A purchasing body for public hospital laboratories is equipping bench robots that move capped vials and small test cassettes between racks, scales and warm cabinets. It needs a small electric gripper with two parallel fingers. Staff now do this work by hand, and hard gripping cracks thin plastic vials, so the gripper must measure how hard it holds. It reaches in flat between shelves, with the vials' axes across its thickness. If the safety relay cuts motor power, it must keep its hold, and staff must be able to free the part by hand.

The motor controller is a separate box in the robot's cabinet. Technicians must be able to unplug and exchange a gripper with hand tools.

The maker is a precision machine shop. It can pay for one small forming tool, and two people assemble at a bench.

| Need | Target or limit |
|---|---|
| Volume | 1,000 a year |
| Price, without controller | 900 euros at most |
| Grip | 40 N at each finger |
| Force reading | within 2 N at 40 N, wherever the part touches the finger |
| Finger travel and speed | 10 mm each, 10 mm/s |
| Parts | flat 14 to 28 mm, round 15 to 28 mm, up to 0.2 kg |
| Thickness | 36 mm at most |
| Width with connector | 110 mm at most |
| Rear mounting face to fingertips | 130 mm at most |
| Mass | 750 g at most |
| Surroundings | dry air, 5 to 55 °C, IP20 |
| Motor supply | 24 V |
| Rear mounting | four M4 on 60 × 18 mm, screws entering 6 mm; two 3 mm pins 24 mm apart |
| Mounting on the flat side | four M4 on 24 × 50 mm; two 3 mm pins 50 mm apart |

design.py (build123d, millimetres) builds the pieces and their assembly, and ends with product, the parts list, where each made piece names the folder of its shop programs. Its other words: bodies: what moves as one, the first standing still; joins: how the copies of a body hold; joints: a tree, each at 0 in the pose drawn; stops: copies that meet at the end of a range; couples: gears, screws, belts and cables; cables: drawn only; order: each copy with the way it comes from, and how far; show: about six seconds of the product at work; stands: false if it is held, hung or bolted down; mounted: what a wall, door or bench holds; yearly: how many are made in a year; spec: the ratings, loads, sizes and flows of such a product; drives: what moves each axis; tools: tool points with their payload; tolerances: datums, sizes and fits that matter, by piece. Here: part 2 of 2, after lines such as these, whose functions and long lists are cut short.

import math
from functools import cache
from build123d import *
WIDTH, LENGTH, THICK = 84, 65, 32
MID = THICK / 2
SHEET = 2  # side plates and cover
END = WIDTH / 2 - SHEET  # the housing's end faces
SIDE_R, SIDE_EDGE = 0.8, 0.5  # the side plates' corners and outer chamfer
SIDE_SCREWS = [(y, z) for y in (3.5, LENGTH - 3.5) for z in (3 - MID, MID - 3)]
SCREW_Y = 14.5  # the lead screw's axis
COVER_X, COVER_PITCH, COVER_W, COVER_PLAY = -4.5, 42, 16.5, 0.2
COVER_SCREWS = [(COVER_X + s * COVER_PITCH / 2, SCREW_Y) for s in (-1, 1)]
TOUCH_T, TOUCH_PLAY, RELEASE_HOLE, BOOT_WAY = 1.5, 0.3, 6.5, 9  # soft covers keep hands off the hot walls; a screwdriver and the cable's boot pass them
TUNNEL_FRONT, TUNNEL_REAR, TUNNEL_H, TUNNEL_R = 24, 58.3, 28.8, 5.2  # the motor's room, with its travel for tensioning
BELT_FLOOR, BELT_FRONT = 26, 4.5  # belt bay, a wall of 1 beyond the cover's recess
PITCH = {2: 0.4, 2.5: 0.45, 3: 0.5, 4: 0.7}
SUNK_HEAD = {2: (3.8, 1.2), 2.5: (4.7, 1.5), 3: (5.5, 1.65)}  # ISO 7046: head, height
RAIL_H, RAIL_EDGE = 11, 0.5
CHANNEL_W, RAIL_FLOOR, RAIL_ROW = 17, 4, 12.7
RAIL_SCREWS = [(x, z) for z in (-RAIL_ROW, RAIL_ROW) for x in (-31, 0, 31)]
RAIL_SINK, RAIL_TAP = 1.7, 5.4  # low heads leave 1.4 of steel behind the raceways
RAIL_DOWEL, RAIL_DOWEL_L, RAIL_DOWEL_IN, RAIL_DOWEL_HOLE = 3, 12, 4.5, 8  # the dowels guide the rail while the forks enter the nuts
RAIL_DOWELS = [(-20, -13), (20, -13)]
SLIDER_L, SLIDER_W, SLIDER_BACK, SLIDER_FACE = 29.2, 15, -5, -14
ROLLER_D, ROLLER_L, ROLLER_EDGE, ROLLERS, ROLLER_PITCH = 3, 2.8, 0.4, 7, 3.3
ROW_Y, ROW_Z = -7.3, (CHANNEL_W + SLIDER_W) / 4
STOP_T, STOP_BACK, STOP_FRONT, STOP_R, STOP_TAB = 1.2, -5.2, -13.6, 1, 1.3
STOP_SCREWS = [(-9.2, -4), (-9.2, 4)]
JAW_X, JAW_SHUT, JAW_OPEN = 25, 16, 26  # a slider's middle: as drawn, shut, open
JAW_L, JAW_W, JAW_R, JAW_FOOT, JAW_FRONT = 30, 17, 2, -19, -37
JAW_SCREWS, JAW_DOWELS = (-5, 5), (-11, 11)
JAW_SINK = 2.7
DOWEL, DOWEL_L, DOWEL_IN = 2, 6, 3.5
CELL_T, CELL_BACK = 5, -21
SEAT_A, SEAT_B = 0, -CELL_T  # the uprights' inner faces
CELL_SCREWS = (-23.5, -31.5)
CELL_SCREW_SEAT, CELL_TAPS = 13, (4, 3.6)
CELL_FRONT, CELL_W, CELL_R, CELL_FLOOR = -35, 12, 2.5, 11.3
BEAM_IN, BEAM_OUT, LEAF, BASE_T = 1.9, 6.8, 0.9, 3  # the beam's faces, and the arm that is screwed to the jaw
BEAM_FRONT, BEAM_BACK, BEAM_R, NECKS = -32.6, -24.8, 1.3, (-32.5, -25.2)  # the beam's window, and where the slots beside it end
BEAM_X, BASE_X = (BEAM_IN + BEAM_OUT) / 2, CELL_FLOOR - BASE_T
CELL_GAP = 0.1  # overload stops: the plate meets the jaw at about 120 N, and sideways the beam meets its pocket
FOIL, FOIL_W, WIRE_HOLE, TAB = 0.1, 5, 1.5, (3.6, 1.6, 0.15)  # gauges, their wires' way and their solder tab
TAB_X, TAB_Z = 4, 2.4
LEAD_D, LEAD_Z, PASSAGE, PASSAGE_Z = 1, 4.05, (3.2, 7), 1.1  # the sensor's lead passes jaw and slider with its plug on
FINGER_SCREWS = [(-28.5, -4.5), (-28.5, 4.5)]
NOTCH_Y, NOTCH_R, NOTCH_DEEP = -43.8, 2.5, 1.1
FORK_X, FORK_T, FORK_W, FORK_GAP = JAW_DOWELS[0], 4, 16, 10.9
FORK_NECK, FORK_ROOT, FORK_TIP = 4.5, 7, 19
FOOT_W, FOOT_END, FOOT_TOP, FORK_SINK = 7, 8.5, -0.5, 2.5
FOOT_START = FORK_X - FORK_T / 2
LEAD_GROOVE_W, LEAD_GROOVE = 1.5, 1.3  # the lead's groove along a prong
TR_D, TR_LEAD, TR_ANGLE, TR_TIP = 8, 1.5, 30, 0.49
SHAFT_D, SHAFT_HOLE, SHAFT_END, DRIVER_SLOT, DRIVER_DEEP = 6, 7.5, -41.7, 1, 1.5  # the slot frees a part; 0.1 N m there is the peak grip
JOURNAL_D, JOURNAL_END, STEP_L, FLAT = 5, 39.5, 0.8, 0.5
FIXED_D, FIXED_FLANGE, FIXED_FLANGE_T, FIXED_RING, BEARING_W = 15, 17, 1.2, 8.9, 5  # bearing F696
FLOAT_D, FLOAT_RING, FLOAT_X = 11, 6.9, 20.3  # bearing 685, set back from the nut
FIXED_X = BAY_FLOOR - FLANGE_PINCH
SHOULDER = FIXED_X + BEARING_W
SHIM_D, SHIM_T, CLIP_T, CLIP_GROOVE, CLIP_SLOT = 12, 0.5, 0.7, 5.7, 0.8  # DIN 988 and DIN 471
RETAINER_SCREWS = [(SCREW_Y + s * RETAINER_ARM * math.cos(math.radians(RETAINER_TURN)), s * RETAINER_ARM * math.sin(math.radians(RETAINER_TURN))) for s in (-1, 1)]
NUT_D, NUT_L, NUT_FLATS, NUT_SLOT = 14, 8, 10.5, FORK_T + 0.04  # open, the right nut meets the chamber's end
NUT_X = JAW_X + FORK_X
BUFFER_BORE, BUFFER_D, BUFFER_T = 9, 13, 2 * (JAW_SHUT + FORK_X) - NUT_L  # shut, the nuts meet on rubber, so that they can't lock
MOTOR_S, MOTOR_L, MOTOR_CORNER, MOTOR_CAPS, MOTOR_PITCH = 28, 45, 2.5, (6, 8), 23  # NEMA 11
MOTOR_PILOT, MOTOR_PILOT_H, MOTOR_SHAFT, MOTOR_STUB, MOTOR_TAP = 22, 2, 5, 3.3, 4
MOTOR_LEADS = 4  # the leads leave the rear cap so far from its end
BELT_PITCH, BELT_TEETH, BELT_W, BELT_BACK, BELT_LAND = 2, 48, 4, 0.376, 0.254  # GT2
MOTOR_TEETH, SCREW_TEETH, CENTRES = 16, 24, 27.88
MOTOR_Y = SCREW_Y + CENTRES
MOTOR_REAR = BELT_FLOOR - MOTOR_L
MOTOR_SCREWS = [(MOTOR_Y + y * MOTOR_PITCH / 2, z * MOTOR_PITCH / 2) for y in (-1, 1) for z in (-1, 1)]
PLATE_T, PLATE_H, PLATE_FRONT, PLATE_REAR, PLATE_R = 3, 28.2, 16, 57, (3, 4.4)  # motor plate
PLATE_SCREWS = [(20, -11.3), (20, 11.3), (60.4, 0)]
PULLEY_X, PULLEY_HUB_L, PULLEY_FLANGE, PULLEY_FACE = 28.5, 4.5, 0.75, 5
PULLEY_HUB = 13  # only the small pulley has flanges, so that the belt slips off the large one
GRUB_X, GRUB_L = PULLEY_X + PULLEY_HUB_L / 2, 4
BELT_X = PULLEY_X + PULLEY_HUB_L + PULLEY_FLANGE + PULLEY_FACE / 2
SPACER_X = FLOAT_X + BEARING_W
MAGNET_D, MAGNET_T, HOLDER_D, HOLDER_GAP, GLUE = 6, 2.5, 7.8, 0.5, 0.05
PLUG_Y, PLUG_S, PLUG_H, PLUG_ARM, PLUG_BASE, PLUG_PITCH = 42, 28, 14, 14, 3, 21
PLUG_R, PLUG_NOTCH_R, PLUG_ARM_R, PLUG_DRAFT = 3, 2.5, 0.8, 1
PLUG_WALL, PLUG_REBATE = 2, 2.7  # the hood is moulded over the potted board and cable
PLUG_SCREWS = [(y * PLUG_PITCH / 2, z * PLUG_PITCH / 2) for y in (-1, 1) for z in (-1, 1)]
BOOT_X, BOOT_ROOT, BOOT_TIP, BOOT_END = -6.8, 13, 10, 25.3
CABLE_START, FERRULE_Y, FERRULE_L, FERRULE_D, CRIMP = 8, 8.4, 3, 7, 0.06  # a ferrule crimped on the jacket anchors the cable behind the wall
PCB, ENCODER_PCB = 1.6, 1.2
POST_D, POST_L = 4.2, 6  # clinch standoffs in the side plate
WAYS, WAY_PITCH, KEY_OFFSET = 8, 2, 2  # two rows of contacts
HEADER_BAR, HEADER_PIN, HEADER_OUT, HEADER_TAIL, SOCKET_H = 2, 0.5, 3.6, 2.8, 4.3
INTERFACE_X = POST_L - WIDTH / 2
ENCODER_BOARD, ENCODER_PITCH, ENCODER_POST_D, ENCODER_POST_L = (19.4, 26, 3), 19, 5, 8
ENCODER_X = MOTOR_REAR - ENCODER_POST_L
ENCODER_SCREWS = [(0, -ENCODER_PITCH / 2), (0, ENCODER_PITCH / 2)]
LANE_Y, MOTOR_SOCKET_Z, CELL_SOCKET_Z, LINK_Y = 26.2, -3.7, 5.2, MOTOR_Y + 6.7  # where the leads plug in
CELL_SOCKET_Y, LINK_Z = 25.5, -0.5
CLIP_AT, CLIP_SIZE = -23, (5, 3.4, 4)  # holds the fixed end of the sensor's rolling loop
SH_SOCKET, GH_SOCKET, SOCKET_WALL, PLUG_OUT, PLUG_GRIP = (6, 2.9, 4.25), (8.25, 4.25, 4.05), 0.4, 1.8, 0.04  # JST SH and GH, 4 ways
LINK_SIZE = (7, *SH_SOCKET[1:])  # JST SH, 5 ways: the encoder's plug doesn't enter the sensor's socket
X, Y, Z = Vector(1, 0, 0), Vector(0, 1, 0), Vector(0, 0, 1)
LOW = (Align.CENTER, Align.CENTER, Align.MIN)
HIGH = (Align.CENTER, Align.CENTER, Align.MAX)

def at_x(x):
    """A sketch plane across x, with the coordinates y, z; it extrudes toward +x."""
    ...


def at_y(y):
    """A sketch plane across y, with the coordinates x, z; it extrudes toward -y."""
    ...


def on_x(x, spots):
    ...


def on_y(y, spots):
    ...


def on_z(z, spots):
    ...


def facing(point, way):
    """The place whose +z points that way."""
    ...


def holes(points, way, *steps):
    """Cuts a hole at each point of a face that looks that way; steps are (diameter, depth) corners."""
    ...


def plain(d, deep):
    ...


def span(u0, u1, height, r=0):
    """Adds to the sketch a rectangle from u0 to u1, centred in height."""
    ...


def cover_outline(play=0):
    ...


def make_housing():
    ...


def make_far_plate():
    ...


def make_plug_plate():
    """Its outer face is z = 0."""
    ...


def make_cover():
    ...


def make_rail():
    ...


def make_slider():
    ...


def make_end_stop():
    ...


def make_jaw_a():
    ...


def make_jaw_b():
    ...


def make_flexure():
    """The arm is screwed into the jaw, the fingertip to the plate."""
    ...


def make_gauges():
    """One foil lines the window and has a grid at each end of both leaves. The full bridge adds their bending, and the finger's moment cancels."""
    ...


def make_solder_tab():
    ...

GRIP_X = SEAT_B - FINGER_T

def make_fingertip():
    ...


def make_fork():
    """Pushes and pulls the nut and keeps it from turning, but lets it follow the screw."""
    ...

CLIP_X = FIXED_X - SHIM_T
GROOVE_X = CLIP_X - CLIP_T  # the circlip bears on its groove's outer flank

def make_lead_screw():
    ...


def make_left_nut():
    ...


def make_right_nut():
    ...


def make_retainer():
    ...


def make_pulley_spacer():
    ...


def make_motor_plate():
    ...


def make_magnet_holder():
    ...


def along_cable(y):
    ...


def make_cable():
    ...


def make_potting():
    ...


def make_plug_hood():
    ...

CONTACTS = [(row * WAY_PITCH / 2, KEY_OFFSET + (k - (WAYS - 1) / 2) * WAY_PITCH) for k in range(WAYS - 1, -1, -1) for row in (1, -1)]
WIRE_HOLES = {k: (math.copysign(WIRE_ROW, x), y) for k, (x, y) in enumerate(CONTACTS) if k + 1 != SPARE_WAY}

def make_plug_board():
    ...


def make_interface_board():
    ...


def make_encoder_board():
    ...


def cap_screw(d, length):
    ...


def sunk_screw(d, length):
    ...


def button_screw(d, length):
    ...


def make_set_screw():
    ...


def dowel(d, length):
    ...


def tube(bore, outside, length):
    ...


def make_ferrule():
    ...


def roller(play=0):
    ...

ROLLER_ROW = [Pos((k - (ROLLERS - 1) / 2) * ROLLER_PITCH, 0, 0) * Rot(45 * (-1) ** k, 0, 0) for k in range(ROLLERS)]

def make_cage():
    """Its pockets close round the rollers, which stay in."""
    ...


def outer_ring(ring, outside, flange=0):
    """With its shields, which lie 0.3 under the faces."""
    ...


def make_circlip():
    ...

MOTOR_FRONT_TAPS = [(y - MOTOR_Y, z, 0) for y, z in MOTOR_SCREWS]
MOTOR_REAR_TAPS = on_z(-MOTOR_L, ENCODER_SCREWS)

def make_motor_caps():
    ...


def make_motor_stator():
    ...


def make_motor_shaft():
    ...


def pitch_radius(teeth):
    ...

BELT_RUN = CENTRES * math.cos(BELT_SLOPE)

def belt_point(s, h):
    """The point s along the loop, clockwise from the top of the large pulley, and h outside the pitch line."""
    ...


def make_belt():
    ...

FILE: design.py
def pulley(teeth):
    """Its set screw lies on -x; its grooves are turned to meet the belt's teeth."""
    tip, top = pitch_radius(teeth) - BELT_LAND, PULLEY_HUB_L + PULLEY_FLANGE + PULLEY_FACE
    x, y = belt_point(BELT_PITCH * (BELT_TEETH - 0.5 if teeth == SCREW_TEETH else math.ceil(BELT_RUN / BELT_PITCH) + 0.5), 0)
    first = math.degrees(math.atan2(y, x - (0 if teeth == SCREW_TEETH else CENTRES)))
    with BuildSketch() as groove:
        Polygon((0.3, 0.68), (-0.75, 0.56), (-0.75, -0.56), (0.3, -0.68), align=None)
        fillet(groove.vertices().sort_by(Axis.X)[:2], 0.5)
    with BuildPart() as wheel:
        Cylinder(PULLEY_HUB / 2, PULLEY_HUB_L, align=LOW)
        with BuildSketch(Plane.XY.offset(PULLEY_HUB_L)):
            Circle(tip)
            with PolarLocations(tip, teeth, first):
                add(groove.sketch, mode=Mode.SUBTRACT)
        extrude(amount=PULLEY_FACE + 2 * PULLEY_FLANGE)
        if teeth == MOTOR_TEETH:
            with Locations((0, 0, PULLEY_HUB_L), (0, 0, top)):
                Cylinder(PULLEY_HUB / 2, PULLEY_FLANGE, align=LOW)
        Hole(JOURNAL_D / 2)
        holes([(-PULLEY_HUB / 2, 0, PULLEY_HUB_L / 2)], -X, *plain(3, PULLEY_HUB / 2))
    return wheel.part


def contact_strip(high):
    with BuildPart() as strip:
        with Locations((0, KEY_OFFSET)):
            Box(2 * WAY_PITCH, WAYS * WAY_PITCH, high, align=HIGH)
    return strip.part


def make_header():
    """On the underside of the interface board."""
    with BuildPart() as header:
        add(contact_strip(HEADER_BAR))
        with Locations(*on_z(HEADER_TAIL, CONTACTS)):
            Box(HEADER_PIN, HEADER_PIN, HEADER_TAIL + HEADER_BAR + HEADER_OUT, align=HIGH)
    return header.part


def make_socket():
    """On the plug board; z = 0 is the board's top."""
    with BuildPart() as socket:
        with Locations((0, 0, SOCKET_H)):
            add(contact_strip(SOCKET_H))
        with Locations(*on_z(SOCKET_H, CONTACTS)):
            Box(HEADER_PIN + 0.2, HEADER_PIN + 0.2, HEADER_OUT, align=HIGH, mode=Mode.SUBTRACT)
        with Locations(*on_z(0, CONTACTS)):
            Box(HEADER_PIN / 2, HEADER_PIN, HEADER_TAIL, align=HIGH)
    return socket.part


def lead_plug(size):
    """A crimp housing with its key; its ways lie along y, and its leads leave toward +z."""
    wide, thick, deep = size
    with BuildPart() as plug:
        with Locations((0, 0, 1)):
            Box(thick - 2 * SOCKET_WALL - 0.3, wide - 2 * SOCKET_WALL, deep - 1 + PLUG_OUT, align=LOW)
        with Locations((thick / 2 - SOCKET_WALL - 0.15, 0, 1)):
            Box(0.3, wide / 3, deep - 1, align=LOW)
    return plug.part


def lead_socket(size):
    wide, thick, deep = size
    with BuildPart() as socket:
        Box(thick, wide, deep, align=LOW)
        add(lead_plug((wide - PLUG_GRIP, thick, deep)), mode=Mode.SUBTRACT)
    return socket.part


def flat_touch_outline():
    """Housing and rail together, seen across the thickness."""
    with BuildSketch() as s:
        with Locations((0, (LENGTH - RAIL_H) / 2)):
            RectangleRounded(WIDTH - 2 * TOUCH_PLAY, LENGTH + RAIL_H - 2 * TOUCH_PLAY, SIDE_R)
    return s.sketch


def top_touch_outline():
    """The oval cover has a touch cover of its own."""
    with BuildSketch() as s:
        add(flat_touch_outline())
        add(cover_outline(COVER_PLAY), mode=Mode.SUBTRACT)
    return s.sketch


def side_touch_outline():
    with BuildSketch() as s:
        span(TOUCH_PLAY - RAIL_H, LENGTH - TOUCH_PLAY, THICK - 2 * TOUCH_PLAY, SIDE_R)
    return s.sketch


def plug_touch_outline():
    """Open for the screwdriver, the plug and its boot."""
    with BuildSketch() as s:
        add(side_touch_outline())
        with Locations((SCREW_Y, 0)):
            Circle(RELEASE_HOLE / 2, mode=Mode.SUBTRACT)
        with Locations((PLUG_Y, 0)):
            RectangleRounded(PLUG_S + 2 * TOUCH_PLAY, PLUG_S + 2 * TOUCH_PLAY, PLUG_R + TOUCH_PLAY, mode=Mode.SUBTRACT)
        with Locations(((PLUG_Y + LENGTH) / 2, 0)):
            Rectangle(LENGTH - PLUG_Y, BOOT_WAY, mode=Mode.SUBTRACT)
    return s.sketch


def front_touch_outline():
    """One side of the rail's front, beside the jaws."""
    with BuildSketch() as s:
        span(TOUCH_PLAY - WIDTH / 2, WIDTH / 2 - TOUCH_PLAY, (THICK - CHANNEL_W) / 2 - 2 * TOUCH_PLAY, SIDE_R)
    return s.sketch


def touch_cover(outline):
    with BuildPart() as cover:
        extrude(outline, TOUCH_T)
    return cover.part


def make_cable_clip():
    """It stands on y = 0, and the lead snaps in from above."""
    with BuildPart() as clip:
        Box(*CLIP_SIZE, align=(Align.CENTER, Align.MIN, Align.CENTER))
        with BuildSketch(at_x(0)):
            with Locations((LANE_Y - TUNNEL_FRONT, 0)):
                Circle(0.5)
            span(LANE_Y - TUNNEL_FRONT, CLIP_SIZE[1], 0.7)
        extrude(amount=CLIP_SIZE[0] / 2, both=True, mode=Mode.SUBTRACT)
    return clip.part


# ---------------------------------------------------------------- places
MID_HIGH = TOUCH_T + MID  # the body's middle, above the flat side's touch cover
BODY = Pos(0, 0, MID_HIGH)
JAW = {-1: "A", 1: "B"}  # jaw A lies on the plug's side
SIDES = tuple(JAW)


def across(x, y=0, z=0):
    """A flat or turned piece whose own z lies along the guide, and whose own x, y are the body's y, z."""
    return BODY * Pos(x, y, z) * Plane.YZ.location


def on_screw(x):
    """The lead screw and its nuts: their own y is the body's."""
    return BODY * Pos(x, SCREW_Y, 0) * Rot(0, 90, 0)


def carriage(side, x=JAW_X):
    return BODY * Rot(0, 90 - 90 * side, 0) * Pos(x, 0, 0)


def screws(base, points, way):
    return [base * facing(p, way) for p in points]


CAGE_X = (JAW_X + (JAW_SHUT + JAW_OPEN) / 2) / 2  # a cage travels half as far as its slider
CAGES = [carriage(side, CAGE_X) * Pos(0, ROW_Y, row * ROW_Z) * Rot(0, 0, 90 + 90 * row) for side in SIDES for row in (-1, 1)]
STOPS = [carriage(side) * Rot(0, 90 - 90 * end, 0) * Pos(SLIDER_L / 2, 0, 0) * Plane.YZ.location for side in SIDES for end in (-1, 1)]
HOOD = BODY * Pos(-WIDTH / 2, PLUG_Y, 0)
PLUG_BOARD_X = -WIDTH / 2 - PLUG_REBATE
INTERFACE_TOP = INTERFACE_X + PCB


def side_entry(x, y, z=0):
    """A socket that lies on a board and opens toward +y."""
    return BODY * Pos(x + SH_SOCKET[1] / 2, y - SH_SOCKET[2] / 2, z) * Rot(-90, 0, 0)


LINK_SOCKETS = [side_entry(x, LINK_Y, LINK_Z) for x in (ENCODER_X, INTERFACE_TOP)]
CELL_SOCKET, MOTOR_SOCKET = side_entry(INTERFACE_TOP, CELL_SOCKET_Y, CELL_SOCKET_Z), across(INTERFACE_TOP, LANE_Y, MOTOR_SOCKET_Z)

if __name__ == "__main__":
    cap_2x5, rail_screw = cap_screw(2, 5), button_screw(2.5, 14)
    cap_4, cap_6, cap_8, cap_12 = (cap_screw(2.5, length) for length in (4, 6, 8, 12))
    stop_screw, side_screw, cover_screw = sunk_screw(2, 5), sunk_screw(2.5, 6), sunk_screw(3, 6)
    slider, end_stop, cage, fork, fingertip = make_slider(), make_end_stop(), make_cage(), make_fork(), make_fingertip()
    one_roller, pin, rail_pin, set_screw = roller(), dowel(DOWEL, DOWEL_L), dowel(RAIL_DOWEL, RAIL_DOWEL_L), make_set_screw()
    post, encoder_post = tube(2.5, POST_D, POST_L), tube(2.7, ENCODER_POST_D, ENCODER_POST_L)
    link_socket, link_plug = lead_socket(LINK_SIZE), lead_plug(LINK_SIZE)
    front_touch = touch_cover(front_touch_outline())
    assembly = Compound(children=[
        BODY * make_housing(),  # Housing-1
        across(-WIDTH / 2) * make_plug_plate(),  # Plug side plate-1
        across(END) * make_far_plate(),  # Far side plate-1
        *[p * side_screw for s in SIDES for p in screws(BODY, on_x(s * WIDTH / 2, SIDE_SCREWS), s * X)],  # Side plate screw
        BODY * Pos(0, 0, MID - SHEET) * make_cover(),  # Oval cover-1
        *[p * cover_screw for p in screws(BODY, on_z(MID, COVER_SCREWS), Z)],  # Cover screw
        BODY * Pos(0, 0, MID) * touch_cover(top_touch_outline()),  # Top touch cover-1
        BODY * Pos(0, 0, MID) * touch_cover(cover_outline()),  # Oval touch cover-1
        BODY * Pos(0, 0, -MID - TOUCH_T) * touch_cover(flat_touch_outline()),  # Flat touch cover-1
        across(WIDTH / 2) * touch_cover(side_touch_outline()),  # Far touch cover-1
        across(-WIDTH / 2 - TOUCH_T) * touch_cover(plug_touch_outline()),  # Plug touch cover-1
        *[BODY * at_y(-RAIL_H).location * Pos(0, s * (THICK + CHANNEL_W) / 4, 0) * front_touch for s in SIDES],  # Front touch cover
        BODY * make_rail(),  # Guide rail-1
        *[p * rail_screw for p in screws(BODY, on_y(RAIL_SINK - RAIL_H, RAIL_SCREWS), -Y)],  # Rail screw
        *[p * rail_pin for p in screws(BODY, on_y(RAIL_DOWEL_IN, RAIL_DOWELS), -Y)],  # Rail dowel
        *[carriage(s) * slider for s in SIDES],  # Slider
        *[p * end_stop for p in STOPS],  # End stop
        *[p * stop_screw for stop in STOPS for p in screws(stop, on_z(STOP_T, STOP_SCREWS), Z)],  # End stop screw
        *[p * cage for p in CAGES],  # Roller cage
        *[p * place * one_roller for p in CAGES for place in ROLLER_ROW],  # Roller
        *[carriage(s) * fork for s in SIDES],  # Fork
        *[carriage(s) * facing((FORK_X, SLIDER_BACK + DOWEL_IN, 0), -Y) * pin for s in SIDES],  # Fork dowel
        *[carriage(s) * facing((x, FOOT_TOP - FORK_SINK, 0), Y) * cap_6 for s in SIDES for x in JAW_SCREWS],  # Fork screw
        carriage(-1) * make_jaw_a(),  # Jaw A-1
        carriage(1) * make_jaw_b(),  # Jaw B-1
        *[carriage(s) * facing((x, SLIDER_FACE - DOWEL_IN, 0), Y) * pin for s in SIDES for x in JAW_DOWELS],  # Jaw dowel
        *[carriage(s) * facing((x, JAW_FOOT + JAW_SINK, 0), -Y) * cap_6 for s in SIDES for x in JAW_SCREWS],  # Jaw screw
        carriage(-1) * make_flexure(),  # Force flexure-1
        carriage(-1) * make_gauges(),  # Strain gauge bridge-1
        carriage(-1) * make_solder_tab(),  # Solder tab-1
        *[carriage(-1) * facing((CELL_SCREW_SEAT, y, 0), X) * cap_2x5 for y in CELL_SCREWS],  # Flexure screw
        *[carriage(s) * fingertip for s in SIDES],  # Fingertip
        *[p * cap_6 for s in SIDES for p in screws(carriage(s), on_x(GRIP_X + JAW_SINK, FINGER_SCREWS), -X)],  # Fingertip screw
        on_screw(0) * make_lead_screw(),  # Lead screw-1
        on_screw(-NUT_X) * make_left_nut(),  # Left-hand nut-1
        on_screw(NUT_X) * make_right_nut(),  # Right-hand nut-1
        on_screw(NUT_X - NUT_L / 2 - BUFFER_T) * tube(BUFFER_BORE, BUFFER_D, BUFFER_T),  # Buffer ring-1
        on_screw(FIXED_X) * outer_ring(FIXED_RING, FIXED_D, FIXED_FLANGE),  # Fixed bearing outer ring-1
        on_screw(FIXED_X) * tube(SHAFT_D, FIXED_RING, BEARING_W),  # Fixed bearing inner ring-1
        on_screw(FLOAT_X) * outer_ring(FLOAT_RING, FLOAT_D),  # Floating bearing outer ring-1
        on_screw(FLOAT_X) * tube(JOURNAL_D, FLOAT_RING, BEARING_W),  # Floating bearing inner ring-1
        on_screw(CLIP_X) * tube(SHAFT_D + 0.06, SHIM_D, SHIM_T),  # Shim ring-1
        on_screw(GROOVE_X) * make_circlip(),  # Circlip-1
        across(FIXED_X - STOP_T, SCREW_Y) * make_retainer(),  # Bearing retainer-1
        *[p * cap_2x5 for p in screws(BODY, on_x(FIXED_X - STOP_T, RETAINER_SCREWS), -X)],  # Retainer screw
        on_screw(SPACER_X) * make_pulley_spacer(),  # Pulley spacer-1
        across(PULLEY_X, SCREW_Y) * pulley(SCREW_TEETH),  # Screw pulley-1
        across(PULLEY_X, MOTOR_Y) * pulley(MOTOR_TEETH),  # Motor pulley-1
        *[BODY * facing((GRUB_X, y + FLAT - JOURNAL_D / 2 - GRUB_L, 0), -Y) * set_screw for y in (SCREW_Y, MOTOR_Y)],  # Set screw
        across(BELT_X, SCREW_Y) * make_belt(),  # Timing belt-1
        across(BELT_FLOOR, MOTOR_Y) * make_motor_caps(),  # Motor caps-1
        across(BELT_FLOOR, MOTOR_Y) * make_motor_stator(),  # Motor stator-1
        across(BELT_FLOOR, MOTOR_Y) * make_motor_shaft(),  # Motor shaft-1
        across(BELT_FLOOR) * make_motor_plate(),  # Motor plate-1
        *[p * cap_6 for p in screws(BODY, on_x(BELT_FLOOR + PLATE_T, MOTOR_SCREWS), X)],  # Motor screw
        *[p * cap_8 for p in screws(BODY, on_x(BELT_FLOOR + PLATE_T, PLATE_SCREWS), X)],  # Motor plate screw
        BODY * facing((MOTOR_REAR - HOLDER_GAP, MOTOR_Y, 0), -X) * make_magnet_holder(),  # Magnet holder-1
        BODY * facing((MOTOR_REAR - MOTOR_STUB, MOTOR_Y, 0), -X) * Cylinder(MAGNET_D / 2, MAGNET_T, align=LOW),  # Encoder magnet-1
        *[across(ENCODER_X, MOTOR_Y + y, z) * encoder_post for y, z in ENCODER_SCREWS],  # Encoder spacer
        across(ENCODER_X - ENCODER_PCB, MOTOR_Y) * make_encoder_board(),  # Encoder board-1
        *[BODY * facing((ENCODER_X - ENCODER_PCB, MOTOR_Y + y, z), -X) * cap_12 for y, z in ENCODER_SCREWS],  # Encoder screw
        *[across(-WIDTH / 2, PLUG_Y + y, z) * post for y, z in PLUG_SCREWS],  # Standoff
        across(INTERFACE_X, PLUG_Y) * make_interface_board(),  # Interface board-1
        *[BODY * facing((INTERFACE_TOP, PLUG_Y + y, z), X) * cap_4 for y, z in PLUG_SCREWS],  # Board screw
        across(INTERFACE_X, PLUG_Y) * make_header(),  # Pin header-1
        *[p * link_socket for p in LINK_SOCKETS],  # Encoder socket
        *[p * link_plug for p in LINK_SOCKETS],  # Encoder lead plug
        CELL_SOCKET * lead_socket(SH_SOCKET),  # Sensor socket-1
        CELL_SOCKET * lead_plug(SH_SOCKET),  # Sensor lead plug-1
        BODY * Pos(CLIP_AT, TUNNEL_FRONT, CELL_SOCKET_Z) * make_cable_clip(),  # Cable clip-1
        MOTOR_SOCKET * lead_socket(GH_SOCKET),  # Motor socket-1
        MOTOR_SOCKET * lead_plug(GH_SOCKET),  # Motor lead plug-1
        HOOD * make_plug_hood(),  # Plug hood-1
        across(PLUG_BOARD_X, PLUG_Y) * make_plug_board(),  # Plug board-1
        across(PLUG_BOARD_X + PCB, PLUG_Y) * make_socket(),  # Pin socket-1
        HOOD * along_cable(CABLE_START) * make_cable(),  # Robot cable-1
        HOOD * along_cable(FERRULE_Y) * make_ferrule(),  # Cable ferrule-1
        HOOD * make_potting(),  # Plug potting-1
        *[p * cap_6 for p in screws(HOOD, on_x(-PLUG_BASE, PLUG_SCREWS), -X)],  # Plug screw
    ])


def made(folder, material, finish, **more):
    return {"folder": folder, "material": material, "finish": finish, **more}


def taps(d, points, way, deep):
    return [{"male": False, "d": d, "pitch": PITCH[d], "from": list(p), "to": list(Vector(p) - way * deep)} for p in points]


def sunk(d, length):
    return {"bought": f"countersunk screw ISO 7046 M{d}x{length}, cross recess", "material": "stainless steel 304", "finish": "stainless steel",
            "threads": [{"male": True, "d": d, "pitch": PITCH[d], "from": [0, 0, -SUNK_HEAD[d][1]], "to": [0, 0, -length]}]}


def cap(size, finish="blackened steel"):
    return {"bought": f"ISO4762 {size}", "finish": finish}


def unit(name, material, finish, grams, **more):
    return {"bought": name, "material": material, "finish": finish, "grams": grams, **more}


def touch(face, grams):
    return unit(f"touch cover for the {face}, knife-cut from self-adhesive TPU sheet 1.5 thick", "TPU", "#2b2b2b plastic", grams)


def copies(name, *numbers):
    """Copies by number; one number gives all up to it."""
    return [f"{name}-{k}" for k in (range(1, numbers[0] + 1) if len(numbers) == 1 else range(numbers[0], numbers[1] + 1))]


def of(name, side, each=1):
    """One side's share of a piece's copies."""
    return copies(name, 1 + each * (side > 0), each * (1 + (side > 0)))


def put(names, way=None, travel=20, **more):
    return {"put": [names] if isinstance(names, str) else names, **({"from": list(way), "travel": travel} if way else {}), **more}


def group(name, steps, way, travel, **more):
    return [{"group": name, "steps": steps}, put("@" + name, way, travel, **more)]


def finger_steps(side):
    return [put(of("Fingertip", side), -side * X, 8), put(of("Fingertip screw", side, 2), -side * X, 10)]


def carriage_steps(side):
    """Jaw B comes with its fingertip on, and after fingertip A: so a straight driver reaches all four screws."""
    (inner, outer), stop_screws, jaw = of("End stop", side, 2), of("End stop screw", side, 4), JAW[side]
    # The cell comes wired and tested; its plug is passed through jaw, slider and rail before the fork covers the passage
    cell = [*group("load cell", [put("Force flexure-1"), put("Strain gauge bridge-1", Z, 12), put("Solder tab-1", Y, 5)], X, 14), put(copies("Flexure screw", 2), -X, 20)]
    return [
        *group(f"carriage {jaw}", [
            put(of("Slider", side)), put(inner, -side * X, 8), put(stop_screws[:2], -side * X, 8),
            *group(f"pinned jaw {jaw}", [put(f"Jaw {jaw}-1"), put(of("Jaw dowel", side, 2), Y, 8)], -Y, 10), put(of("Jaw screw", side, 2), -Y, 30),
            *(finger_steps(side) if side > 0 else [])], side * X, 50),
        *[put([f"Roller cage-{k}", *copies("Roller", (k - 1) * ROLLERS + 1, k * ROLLERS)], side * X, 40) for k in ((1, 2), (3, 4))[side > 0]],
        put(outer, side * X, 8), put(stop_screws[2:], side * X, 8),
        *(cell + finger_steps(side) if side < 0 else []),
        *group(f"fork {jaw}", [put(of("Fork", side)), put(of("Fork dowel", side), -Y, 8)], Y, 12), put(of("Fork screw", side, 2), Y, 12),
    ]


def carriage_copies(side):
    return [*of("Slider", side), *of("End stop", side, 2), *of("End stop screw", side, 4), *of("Fork", side), *of("Fork dowel", side), *of("Fork screw", side, 2),
            *of("Jaw dowel", side, 2), *of("Jaw screw", side, 2), *of("Fingertip", side), *of("Fingertip screw", side, 2)]


def first_roller(side):
    return of("Roller", side, 2 * ROLLERS)[0]


def rolling_joints(side):
    cages, rolling = f"cages {JAW[side]}", f"roller {JAW[side]}"
    place = Plane(CAGES[side + 1] * ROLLER_ROW[0])
    return [{"name": cages, "type": "slide", "on": "body", "moves": cages, "at": [side * CAGE_X, ROW_Y, MID_HIGH], "axis": [-side, 0, 0], "range": [s / 2 for s in STROKE]},
            {"name": rolling, "type": "hinge", "on": cages, "moves": rolling, "at": list(place.origin), "axis": list(place.z_dir)}]


def rolling_couples(side, jaw):
    """A roller runs between one flank of the rail and the opposite one of the slider."""
    rolls = {"drive": jaw, "friction": True, "planet": True}
    return [{"follows": f"cages {JAW[side]}", "ratio": 0.5, "between": [first_roller(side), "Guide rail-1"], **rolls},
            {"follows": f"roller {JAW[side]}", "ratio": math.degrees(1 / ROLLER_D), "between": [first_roller(side), *of("Slider", side)], **rolls}]


def way(body, point, direction):
    return [body, [point[0], point[1], MID_HIGH + point[2]], list(direction)]


MOTOR = "NEMA 11 stepper motor, 28 x 45, double shaft 5 with flat, ordered 13.5 and 3.3 long, M2.5 x 4 deep at both ends, 0.095 N m, 0.67 A"
FIXED_BEARING = "flanged ball bearing F696ZZ, 6 x 15 x 5"
ROLLER_CAGE = "crossed roller cage, acetal, with captive rollers 3 x 2.8 at a pitch of 3.3, cut to 7 rollers"
SILVER, BLACK = "anodised aluminium", "blackened steel"
STROKE = [JAW_X - JAW_OPEN, JAW_X - JAW_SHUT]  # from open to shut
GRIP_FORCE = 40  # N at each jaw: 0.045 N m x 24/16 at 30 % efficiency on a lead of 1.5 gives 85 N for both
PRONG_X, PRONG_Z = -NUT_X, LEAD_GROOVE / 2 - FORK_W / 2
LOOP_R = (CELL_SOCKET_Z - PRONG_Z) / 2
SLACK_X, MOTOR_SLACK_R, LINK_R = MOTOR_REAR - 3, 5.5, 3.8  # slack behind the motor lets the side plate swing out for plugging
SENSOR_R, SENSOR_LOOP_Z = 3.5, -7.5  # the sensor lead's bends, and how far its slack hangs
WIRE_PITCH = 0.9


def in_jaw_a(x, y, z, heading):
    """A point of a lead, in the jaw's own coordinates."""
    return way("jaw A", (-JAW_X - x, y, -z), heading)


def gauge_wires():
    """Four enamelled wires, set in silicone, from the foil through the beam's fixed end to the solder tab."""
    return [in_jaw_a(BEAM_IN + LEAF + FOIL, BEAM_BACK - BEAM_R, 0, -X), in_jaw_a(BEAM_X, BEAM_BACK, 0, Y), in_jaw_a(BEAM_X, CELL_BACK - 0.6, 0, Y), in_jaw_a(BEAM_X, CELL_BACK + 0.3, TAB_Z, -Z)]


def sensor_lead():
    """Four screened cores: along the fork, in a rolling loop to the clip, and on to the plug with 50 mm of slack behind the encoder board."""
    r, tab, z = SENSOR_R, CELL_BACK + TAB[2] + LEAD_D / 2, CELL_SOCKET_Z
    x, y = CLIP_AT - CLIP_SIZE[0] / 2 - 0.5, LANE_Y + 2 * r - 1
    return [in_jaw_a(TAB_X - 1.2, tab, TAB_Z, X), in_jaw_a(-0.5, tab + 3.3, TAB_Z, Y), in_jaw_a(0, SLIDER_BACK, LEAD_Z, Y), in_jaw_a(-3.8, -1.2, LEAD_Z, X),
            in_jaw_a(FORK_X + 4.5, -1.2, LEAD_Z, X), in_jaw_a(FORK_X, FORK_NECK, -PRONG_Z, Y), in_jaw_a(FORK_X, LANE_Y - 5, -PRONG_Z, Y), in_jaw_a(FORK_X - 5, LANE_Y, -PRONG_Z, X),
            *[way("body", point, heading) for point, heading in (
                ((PRONG_X + 15 + LOOP_R, LANE_Y, PRONG_Z + LOOP_R), Z), ((PRONG_X, LANE_Y, z), -X), ((x, LANE_Y, z), -X), ((x - r, y - r, z), Y), ((x - r, y, z - r), -Z),
                ((x - r - 0.5, y, SENSOR_LOOP_Z), -Z), ((x - r - 1, y + r, SENSOR_LOOP_Z - r), Y), ((x - r - 1.5, y + 2 * r, SENSOR_LOOP_Z), Z), ((x - r - 2, y + 2 * r, z - r), Z),
                ((x - r - 2.5, y + r, z), -Y), ((INTERFACE_TOP + SH_SOCKET[1] / 2, CELL_SOCKET_Y + SH_SOCKET[2] / 2 + PLUG_OUT, z), -Y))]]


def motor_lead(k):
    """One of four side by side, with one turn of slack."""
    r, off = MOTOR_SLACK_R, k * WIRE_PITCH
    turn = [way("body", (SLACK_X + 0.3 - 0.4 * n - off, LANE_Y + r * (1 + y), r * (z - 1)), heading)
            for n, (y, z, heading) in enumerate(((-1, 0, -Z), (0, -1, Y), (1, 0, Z), (0, 1, -Y)))]
    return [way("body", (MOTOR_REAR + MOTOR_LEADS, MOTOR_Y - MOTOR_S / 2 + 2, off), -Y), way("body", (MOTOR_REAR + 1.2, LANE_Y + 0.8, off - 1), -X), *turn,
            way("body", (INTERFACE_TOP + GH_SOCKET[2] + PLUG_OUT, LANE_Y, MOTOR_SOCKET_Z + 1.25 * k), -X)]


def encoder_lead():
    """Four twisted cores, with a loop of slack."""
    y, r = LINK_Y + SH_SOCKET[2] / 2 + PLUG_OUT, LINK_R
    start, end = (x + SH_SOCKET[1] / 2 for x in (ENCODER_X, INTERFACE_TOP))
    return [way("body", point, heading) for point, heading in (
        ((start, y, LINK_Z), Y), ((start, y + r, r), Z), ((start + 1, y + r, 2 * r), Z), ((SLACK_X - 1, y, 3 * r), -Y), ((SLACK_X, y - r, 2 * r), -Z), ((SLACK_X, y - r, -2 * r), -Z),
        ((SLACK_X - 2, y, -3 * r), Y), ((end + r / 2, y + r, -r), (Z - X / 2).normalized()), ((end, y, LINK_Z), -Y))]


def cable_core(k):
    """The robot cable's cores fan out from its end to the plug board."""
    (y, z), x = WIRE_HOLES[k], BOOT_X - WIDTH / 2
    return [way("body", (x + (1.5 - k % 4) * WIRE_PITCH, PLUG_Y + CABLE_START, (1.5 - k // 4) * WIRE_PITCH), -Y), way("body", (PLUG_BOARD_X, PLUG_Y + y, z), X)]


product = {
    "name": "Electric parallel two-jaw gripper with force-sensing jaw",
    "yearly": 1000,
    "pieces": {
        "Housing": made("housing", "aluminium 6061-T6", SILVER),
        "Plug side plate": made("plug_plate", "aluminium 5052-H32", SILVER),
        "Far side plate": made("far_plate", "aluminium 5052-H32", SILVER),
        "Oval cover": made("cover", "aluminium 5052-H32", SILVER),
        "Guide rail": made("rail", "bearing steel 100Cr6", BLACK),
        "Slider": made("slider", "bearing steel 100Cr6", BLACK),
        "End stop": made("end_stop", "steel DC01", BLACK),
        "Fork": made("fork", "alloy steel 42CrMo4", BLACK),
        "Jaw A": made("jaw_a", "aluminium 7075-T6", SILVER),
        "Jaw B": made("jaw_b", "aluminium 7075-T6", SILVER),
        "Force flexure": made("flexure", "aluminium 7075-T6", SILVER),
        "Fingertip": made("fingertip", "aluminium 7075-T6", "#303030 anodised"),
        "Lead screw": made("lead_screw", "stainless steel 303", "stainless steel"),
        "Left-hand nut": made("left_nut", "phosphor bronze", "bronze"),
        "Right-hand nut": made("right_nut", "phosphor bronze", "bronze"),
        "Bearing retainer": made("retainer", "spring steel", BLACK),
        "Pulley spacer": made("pulley_spacer", "brass C360", "brass"),
        "Motor plate": made("motor_plate", "aluminium 6061-T6", SILVER),
        "Magnet holder": made("magnet_holder", "brass C360", "brass"),
        "Plug hood": made("plug_hood", "TPU", "#2b2b2b plastic"),
        "Plug board": made("plug_board", "FR4", "green"),
        "Interface board": made("interface_board", "FR4", "green"),
        "Encoder board": made("encoder_board", "FR4", "green"),
        "Motor caps": unit(MOTOR, "die-cast aluminium", "aluminium", 20, threads=taps(2.5, MOTOR_FRONT_TAPS, Z, MOTOR_TAP) + taps(2.5, MOTOR_REAR_TAPS, -Z, MOTOR_TAP)),
        "Motor stator": unit(MOTOR, "laminated steel", "black paint", 110),
        "Motor shaft": unit(MOTOR, "stainless steel 303", "ground steel", 10),
        "Motor pulley": unit("timing pulley GT2, 16 teeth, 4 mm belt, bore 5, two flanges", "aluminium", "aluminium", 2.4, threads=taps(3, [(-PULLEY_HUB / 2, 0, PULLEY_HUB_L / 2)], -X, 4.5)),
        "Screw pulley": unit("timing pulley GT2, 24 teeth, 4 mm belt, bore 5, without flanges", "aluminium", "aluminium", 3.4, threads=taps(3, [(-PULLEY_HUB / 2, 0, PULLEY_HUB_L / 2)], -X, 4.5)),
        "Timing belt": unit("timing belt GT2, 2 mm pitch, 4 wide, endless, 96 long, 48 teeth", "rubber", "black rubber", 0.5, flexible=True),
        "Fixed bearing outer ring": unit(FIXED_BEARING, "bearing steel", "steel", 3),
        "Fixed bearing inner ring": unit(FIXED_BEARING, "bearing steel", "steel", 1.3),
        "Floating bearing outer ring": {"bought": "BEARING 685"},
        "Floating bearing inner ring": {"bought": "BEARING 685"},
        "Shim ring": unit("shim ring 6 x 12 x 0.5, steel, DIN 988", "steel strip, cold rolled", "steel", 0.33),
        "Circlip": unit("shaft circlip DIN 471 6 x 0.7, groove 5.7 x 0.8", "spring steel", "blackened spring steel", 0.14, flexible=True),
        "Roller cage": unit(ROLLER_CAGE, "acetal (POM)", "black plastic", 0.08),
        "Roller": unit(ROLLER_CAGE, "bearing steel", "ground steel", 0.15),
        "Buffer ring": unit("flat rubber ring 9 x 13 x 2, NBR, 70 Shore A", "rubber NBR", "black rubber", 0.17),
        "Encoder magnet": unit("encoder magnet 6 x 2.5, NdFeB N35H for 120 C, magnetised across its diameter", "neodymium", "nickel", 0.5),
        "Strain gauge bridge": unit("foil strain gauge, full bridge 1000 ohm, 5 V, with wires", "polyimide", "#c8862a plastic", 0.05),
        "Solder tab": unit("bondable solder terminal for strain gauges, 4 pads", "polyimide", "#c8862a plastic", 0.002),
        "Cable clip": unit("self-adhesive cable clip for a 1 mm lead", "PA6", "white plastic", 0.07),
        # For mounting on the flat side, that side's cover is peeled off, and one from the box goes on the rear
        "Top touch cover": touch("top", 9.6),
        "Oval touch cover": touch("oval cover", 1.6),
        "Flat touch cover": touch("flat mounting side", 11.3),
        "Far touch cover": touch("far side", 4.3),
        "Plug touch cover": touch("plug side", 2.6),
        "Front touch cover": touch("rail's front", 1),
        "Pin header": unit("pin header 2x8, 2 mm pitch, straight, 2 A", "brass pins in glass-filled PBT", "black plastic", 0.45),
        "Pin socket": unit("pin header, female 2x8, 2 mm pitch, 4.3 mm high, 2 A", "bronze contacts in glass-filled PBT", "black plastic", 0.4),
        "Encoder socket": unit("JST SM05B-SRSS-TB socket, 5 ways, side entry, 1 A", "PA6", "white plastic", 0.09),
        "Sensor socket": unit("JST SM04B-SRSS-TB socket, 4 ways, side entry, 1 A", "PA6", "white plastic", 0.08),
        "Motor socket": unit("JST BM04B-GHS-TBT socket, 4 ways, top entry, 1 A", "PA6", "white plastic", 0.15),
        "Encoder lead plug": unit("JST SHR-05V-S keyed plug, 5 ways", "PBT", "white plastic", 0.05),
        "Sensor lead plug": unit("JST SHR-04V-S keyed plug, 4 ways", "PBT", "white plastic", 0.04),
        "Motor lead plug": unit("JST GHR-04V-S keyed plug, 4 ways", "PBT", "white plastic", 0.08),
        "Robot cable": unit("shielded robot cable, 7 twisted pairs, PUR jacket for 80 C, 6 mm: its first 27 mm", "copper wire in PUR", "#2b2b2b plastic", 1.5),

        "Cable ferrule": unit("crimp ferrule for a 6 mm cable, 3 long", "brass", "brass", 0.27),
        "Plug potting": unit("potting resin, two-part epoxy for 120 C, 3 ml", "epoxy resin", "black plastic", 3.7),
        "Standoff": {"bought": "STANDOFF M2.5x6"},
        "Encoder spacer": unit("aluminium round spacer M2.5 x 8, plain, outside 5", "aluminium", "aluminium", 0.3),
        "Rail dowel": {"bought": "ISO2338 3x12"},
        "Jaw dowel": {"bought": "ISO2338 2x6"},
        "Fork dowel": {"bought": "ISO2338 2x6"},
        "Set screw": {"bought": "ISO4026 M3x4"},
        "Side plate screw": sunk(2.5, 6),
        "Cover screw": sunk(3, 6),
        "End stop screw": sunk(2, 5),
        "Rail screw": {"bought": "ISO7380 M2.5x14", "finish": BLACK},
        "Encoder screw": cap("M2.5x12"),
        "Motor plate screw": cap("M2.5x8"),
        "Motor screw": cap("M2.5x6"),
        "Fork screw": cap("M2.5x6"),
        "Jaw screw": cap("M2.5x6"),
        "Fingertip screw": cap("M2.5x6"),
        "Plug screw": cap("M2.5x6", "stainless steel"),
        "Board screw": cap("M2.5x4"),
        "Flexure screw": cap("M2x5"),
        "Retainer screw": cap("M2x5"),
    },
    "bodies": {
        "body": ["Housing-1"],
        "jaw A": [*carriage_copies(-1), "Jaw A-1", "Left-hand nut-1", "Force flexure-1", "Strain gauge bridge-1", "Solder tab-1", *copies("Flexure screw", 2)],
        "jaw B": [*carriage_copies(1), "Jaw B-1", "Right-hand nut-1", "Buffer ring-1"],
        **{f"cages {JAW[side]}": [*of("Roller cage", side, 2), *of("Roller", side, 2 * ROLLERS)[1:]] for side in SIDES},
        **{f"roller {JAW[side]}": [first_roller(side)] for side in SIDES},
        "screw": ["Lead screw-1", "Fixed bearing inner ring-1", "Floating bearing inner ring-1", "Shim ring-1", "Circlip-1", "Pulley spacer-1", "Screw pulley-1", "Set screw-1"],
        "rotor": ["Motor shaft-1", "Motor pulley-1", "Set screw-2", "Magnet holder-1", "Encoder magnet-1"],
    },
    # Every screw inside the body, the guide and the jaws goes in with medium thread lock
    "joins": [
        # The dowels are m6 in H7, a light drive fit, and the steps in their holes keep them
        *[[name, "Housing-1", "press"] for name in copies("Rail dowel", 2)],
        *[[name, f"Jaw {JAW[side]}-1", "press"] for side in SIDES for name in of("Jaw dowel", side, 2)],
        *[[*of("Fork dowel", side), *of("Fork", side), "press"] for side in SIDES],
        *[[name, "Plug side plate-1", "press"] for name in copies("Standoff", 4)],  # clinched
        # The seats are js5, the light fit of small bearings; shoulders, circlip and spacer hold the rings endwise
        ["Fixed bearing inner ring-1", "Lead screw-1", "press"],
        ["Floating bearing inner ring-1", "Lead screw-1", "press"],
        ["Magnet holder-1", "Motor shaft-1", "glue"],
        ["Encoder magnet-1", "Magnet holder-1", "glue"],
        ["Strain gauge bridge-1", "Force flexure-1", "glue"],
        ["Solder tab-1", "Force flexure-1", "glue"],
        ["Buffer ring-1", "Right-hand nut-1", "glue"],
        ["Cable clip-1", "Housing-1", "glue"],
        ["Top touch cover-1", "Housing-1", "glue"],
        ["Oval touch cover-1", "Oval cover-1", "glue"],
        ["Flat touch cover-1", "Housing-1", "glue"],
        ["Far touch cover-1", "Far side plate-1", "glue"],
        ["Plug touch cover-1", "Plug side plate-1", "glue"],
        *[[name, "Guide rail-1", "glue"] for name in copies("Front touch cover", 2)],
        ["Cable ferrule-1", "Robot cable-1", "crimp"],
        *[["Plug potting-1", name, "glue"] for name in ("Plug board-1", "Robot cable-1")],
        *[["Plug hood-1", name, "overmould"] for name in ("Plug potting-1", "Plug board-1", "Robot cable-1")],
        ["Pin socket-1", "Plug board-1", "solder"],
        ["Encoder socket-1", "Encoder board-1", "solder"],
        *[[name, "Interface board-1", "solder"] for name in ("Pin header-1", "Encoder socket-2", "Sensor socket-1", "Motor socket-1")],
        # The SH plugs hold by their ribs and the GH plug by its latch
        *[[f"{lead} lead plug-{k}", f"{lead} socket-{k}", "press"] for lead, k in (("Encoder", 1), ("Encoder", 2), ("Sensor", 1), ("Motor", 1))],
    ],
    "joints": [
        {"name": "grip", "type": "slide", "on": "body", "moves": "jaw A", "at": [-JAW_X, ROW_Y, MID_HIGH], "axis": [1, 0, 0], "range": STROKE},
        {"name": "jaw B", "type": "slide", "on": "body", "moves": "jaw B", "at": [JAW_X, ROW_Y, MID_HIGH], "axis": [-1, 0, 0], "range": STROKE},
        *[joint for side in SIDES for joint in rolling_joints(side)],
        {"name": "screw", "type": "hinge", "on": "body", "moves": "screw", "at": [0, SCREW_Y, MID_HIGH], "axis": [1, 0, 0]},
        {"name": "rotor", "type": "hinge", "on": "body", "moves": "rotor", "at": [BELT_FLOOR, MOTOR_Y, MID_HIGH], "axis": [1, 0, 0]},
    ],
    "stops": [{"joint": joint, "at": at, "between": pair} for joint in ("grip", "jaw B")
              for at, pair in zip(STROKE, (["Right-hand nut-1", "Housing-1"], ["Buffer ring-1", "Left-hand nut-1"]))],
    "couples": [
        {"follows": "screw", "drive": "grip", "ratio": 360 / TR_LEAD, "between": ["Lead screw-1", "Left-hand nut-1"], "left": True},
        {"follows": "jaw B", "drive": "screw", "ratio": TR_LEAD / 360, "between": ["Right-hand nut-1", "Lead screw-1"]},
        {"follows": "rotor", "drive": "screw", "between": ["Motor pulley-1", "Screw pulley-1"], "belt": "Timing belt-1"},
        *rolling_couples(-1, "grip"),
        *rolling_couples(1, "jaw B"),
    ],
    # The motor's torque is given as the force that it makes at both jaws together; the controller's current limit sets the peak
    "drives": [{"joint": "grip", "by": ["Motor stator-1", "Motor shaft-1"], "rated": 2 * GRIP_FORCE, "peak": 3 * GRIP_FORCE, "speed": 10, "brake": False}],
    "tools": [{"on": "Fingertip-1", "at": [-JAW_X - GRIP_X - NOTCH_DEEP, NOTCH_Y, MID_HIGH], "payload_kg": 0.2}],
    # Supply, all from the outside controller through the robot cable, the plug board and the interface board's header:
    #   two motor phases, chopped from 24 V and cut by the cell's safety relay: ways 13-16, motor socket, four leads. The closed loop gives
    #     0.4 A at the rated force (2.2 W), 0.6 A at the peak for a second, and none at rest: the screw locks itself, and there is no brake
    #   5 V, 0.1 A, for encoder, line drivers and bridge amplifier: ways 9 and 11; A and B return as two RS-422 pairs on ways 1, 3, 5 and 7; encoder lead
    #   5 V filtered, 5 mA, for the gauge bridge: sensor socket, sensor lead; sensed on ways 4 and 6. The force leaves amplified, 17 mV a newton, on ways 8 and 10
    #   shield: way 12, to the housing through a standoff
    # The body sheds 0.25 W/K: gripping without pause in air of 55 C it reaches 66 C, and 67 C under the touch covers. All chips are grades for 125 C.
    "cables": [
        {"d": LEAD_D, "finish": "grey rubber", "through": sensor_lead()},
        {"d": 0.3, "finish": "copper", "through": gauge_wires()},
        *[{"d": 0.8, "finish": f"{colour} plastic", "through": motor_lead(k)} for k, colour in ((-1.5, "black"), (-0.5, "green"), (0.5, "red"), (1.5, "blue"))],
        {"d": 1.2, "finish": "white plastic", "through": encoder_lead()},
        *[{"d": 0.8, "finish": "grey plastic", "through": cable_core(k)} for k in WIRE_HOLES],
    ],
    "order": [
        put("Housing-1"),
        put(copies("Rail dowel", 2), -Y, 10),
        *group("screw unit", [
            put("Lead screw-1"),
            put("Left-hand nut-1", -X, 35, lead=-TR_LEAD, at=[0, SCREW_Y, MID_HIGH]),
            *group("right nut", [put("Right-hand nut-1"), put("Buffer ring-1", -X, 5)], X, 34, lead=TR_LEAD, at=[0, SCREW_Y, MID_HIGH]),
            put(["Floating bearing outer ring-1", "Floating bearing inner ring-1"], X, 22),
            put(["Fixed bearing outer ring-1", "Fixed bearing inner ring-1"], -X, 20),
            put("Shim ring-1", -X, 15),
            put("Circlip-1", -X, 15)], -X, 85),
        put("Bearing retainer-1", -X, 20),
        put(copies("Retainer screw", 2), -X, 20),
        put("Pulley spacer-1", X, 18),
        put("Screw pulley-1", X, 15),
        put("Set screw-1", -Y, 15),
        put("Cable clip-1", path=[[0, 1, 0], [-22, 0, 0]]),
        # The guide goes on with the jaws shut: the sliders butt each other, and both nuts lie under the window, where their flats are set upright.
        # The sensor's lead is fixed with silicone in the jaw's passage and the fork's groove, and is looped and clipped while the motor's room is still empty
        *group("guide", [put("Guide rail-1"), *carriage_steps(-1), *carriage_steps(1)], -Y, 30),
        put(copies("Rail screw", 6), -Y, 45),
        *group("motor unit", [
            put(["Motor caps-1", "Motor stator-1", "Motor shaft-1"]),
            put("Motor plate-1", X, 18),
            put(copies("Motor screw", 4), X, 18),
            put("Motor pulley-1", X, 14),
            put("Set screw-2", -Y, 16),
            put("Magnet holder-1", -X, 8),
            put("Encoder magnet-1", -X, 8),
            put(copies("Encoder spacer", 2), -X, 10),
            *group("encoder", [put("Encoder board-1"), put("Encoder socket-1", X, 5), put("Encoder lead plug-1", Y, 8)], -X, 12),
            put(copies("Encoder screw", 2), -X, 15)], X, 75),
        put(copies("Motor plate screw", 3), X, 22),
        put("Timing belt-1", in_place="wound"),  # looped over the small pulley and slid onto the large one with the motor slack, then tensioned
        put("Far side plate-1", X, 10),
        put(of("Side plate screw", 1, 4), X, 10),
        *group("plug side", [
            put("Plug side plate-1"),
            put(copies("Standoff", 4), -X, 10),
            *group("interface", [put("Interface board-1"), put("Pin header-1", -X, 8), put(["Encoder socket-2", "Sensor socket-1", "Motor socket-1"], X, 5)], X, 12),
            put(copies("Board screw", 4), X, 10),
            put("Motor lead plug-1", X, 8),
            put(["Sensor lead plug-1", "Encoder lead plug-2"], Y, 5)], -X, 20),
        put(of("Side plate screw", -1, 4), -X, 10),
        put("Oval cover-1", Z, 10),
        put(copies("Cover screw", 2), Z, 10),
        put("Top touch cover-1", Z, 10),
        put("Oval touch cover-1", Z, 10),
        put("Flat touch cover-1", -Z, 10),
        put("Far touch cover-1", X, 10),
        put("Plug touch cover-1", -X, 10),
        put(copies("Front touch cover", 2), -Y, 40),
        *group("plug", [
            put("Robot cable-1"), put("Cable ferrule-1", -Y, 6),
            *group("contacts", [put("Plug board-1"), put("Pin socket-1", X, 6)], X, 10),
            put("Plug potting-1", in_place="poured"),
            put("Plug hood-1", in_place="poured")], -X, 15),  # moulded over them
        put(copies("Plug screw", 4), -X, 20),
    ],
    "show": [{"move": {"grip": STROKE[0]}, "seconds": 0.5}, {"move": {"grip": 6}, "seconds": 1}, {"move": {"grip": STROKE[1]}, "seconds": 1.2},
             {"move": {"grip": STROKE[0]}, "seconds": 1.2}, {"move": {"grip": STROKE[1]}, "seconds": 1.1}, {"move": {"grip": 0}, "seconds": 1}],
    "stands": False,
    "mounted": ["Housing-1"],
    "tolerances": {
        "Housing": {"general": "ISO 2768-mK", "datums": [[25, 0, 0], [RAIL_DOWELS[0][0], 2, RAIL_DOWELS[0][1]], [RAIL_DOWELS[1][0], 2, RAIL_DOWELS[1][1]]],
                    "features": [{"at": [SHOULDER - 1, SCREW_Y, 0], "d": FIXED_D, "size": "H7", "position": 0.05, "ra": 0.8},
                                 {"at": [SPACER_X - 1, SCREW_Y, 0], "d": FLOAT_D, "size": "H7", "position": 0.05, "ra": 0.8},
                                 {"at": [FIXED_X + FIXED_FLANGE_T, SCREW_Y, FIXED_FLANGE / 2], "place": 0.025}]},
        "Lead screw": {"general": "ISO 2768-fH", "features": [{"at": [0, 0, x + BEARING_W / 2], "d": d, "size": "js5", "ra": 0.4}
                                                              for x, d in ((FIXED_X, SHAFT_D), (FLOAT_X, JOURNAL_D))]},
        # The overload gap is 0.07 to 0.13
        "Jaw A": {"general": "ISO 2768-fH", "datums": [[CELL_FLOOR, sum(CELL_SCREWS) / 2, 0]], "features": [{"at": [SEAT_A, sum(CELL_SCREWS) / 2, JAW_W / 2 - 1], "place": 0.015}]},
        "Force flexure": {"general": "ISO 2768-fH", "datums": [[CELL_FLOOR, sum(CELL_SCREWS) / 2, 0]],
                          "features": [{"at": [SEAT_A - CELL_GAP, sum(CELL_SCREWS) / 2, JAW_W / 2 - 1], "place": 0.015}]},
        "Fork": {"general": "ISO 2768-fH", "features": [{"at": [x, SCREW_Y, FORK_W / 2 - 2], "place": 0.012} for x in (FOOT_START, FOOT_START + FORK_T)]},
        **{nut: {"general": "ISO 2768-fH", "features": [{"at": [NUT_D / 2 - 1, 0, side * NUT_SLOT / 2], "place": 0.012} for side in SIDES]}
           for nut in ("Left-hand nut", "Right-hand nut")},
    },
    "spec": {
        "grams": 690,
        "volts": 24, "ip": 20, "celsius": [5, 55], "ambient": 55,
        "loads": [{"on": f"Fingertip-{k}", "newtons": GRIP_FORCE, "way": [side, 0, 0], "at": [side * (JAW_X + GRIP_X), NOTCH_Y, MID_HIGH]} for k, side in enumerate(SIDES, 1)],
        "work": [{"drive": "grip", "by": "motor", "out": "jaw B", "travel": JAW_OPEN - JAW_SHUT, "newtons": GRIP_FORCE, "rated": 2 * GRIP_FORCE}],
    },
}
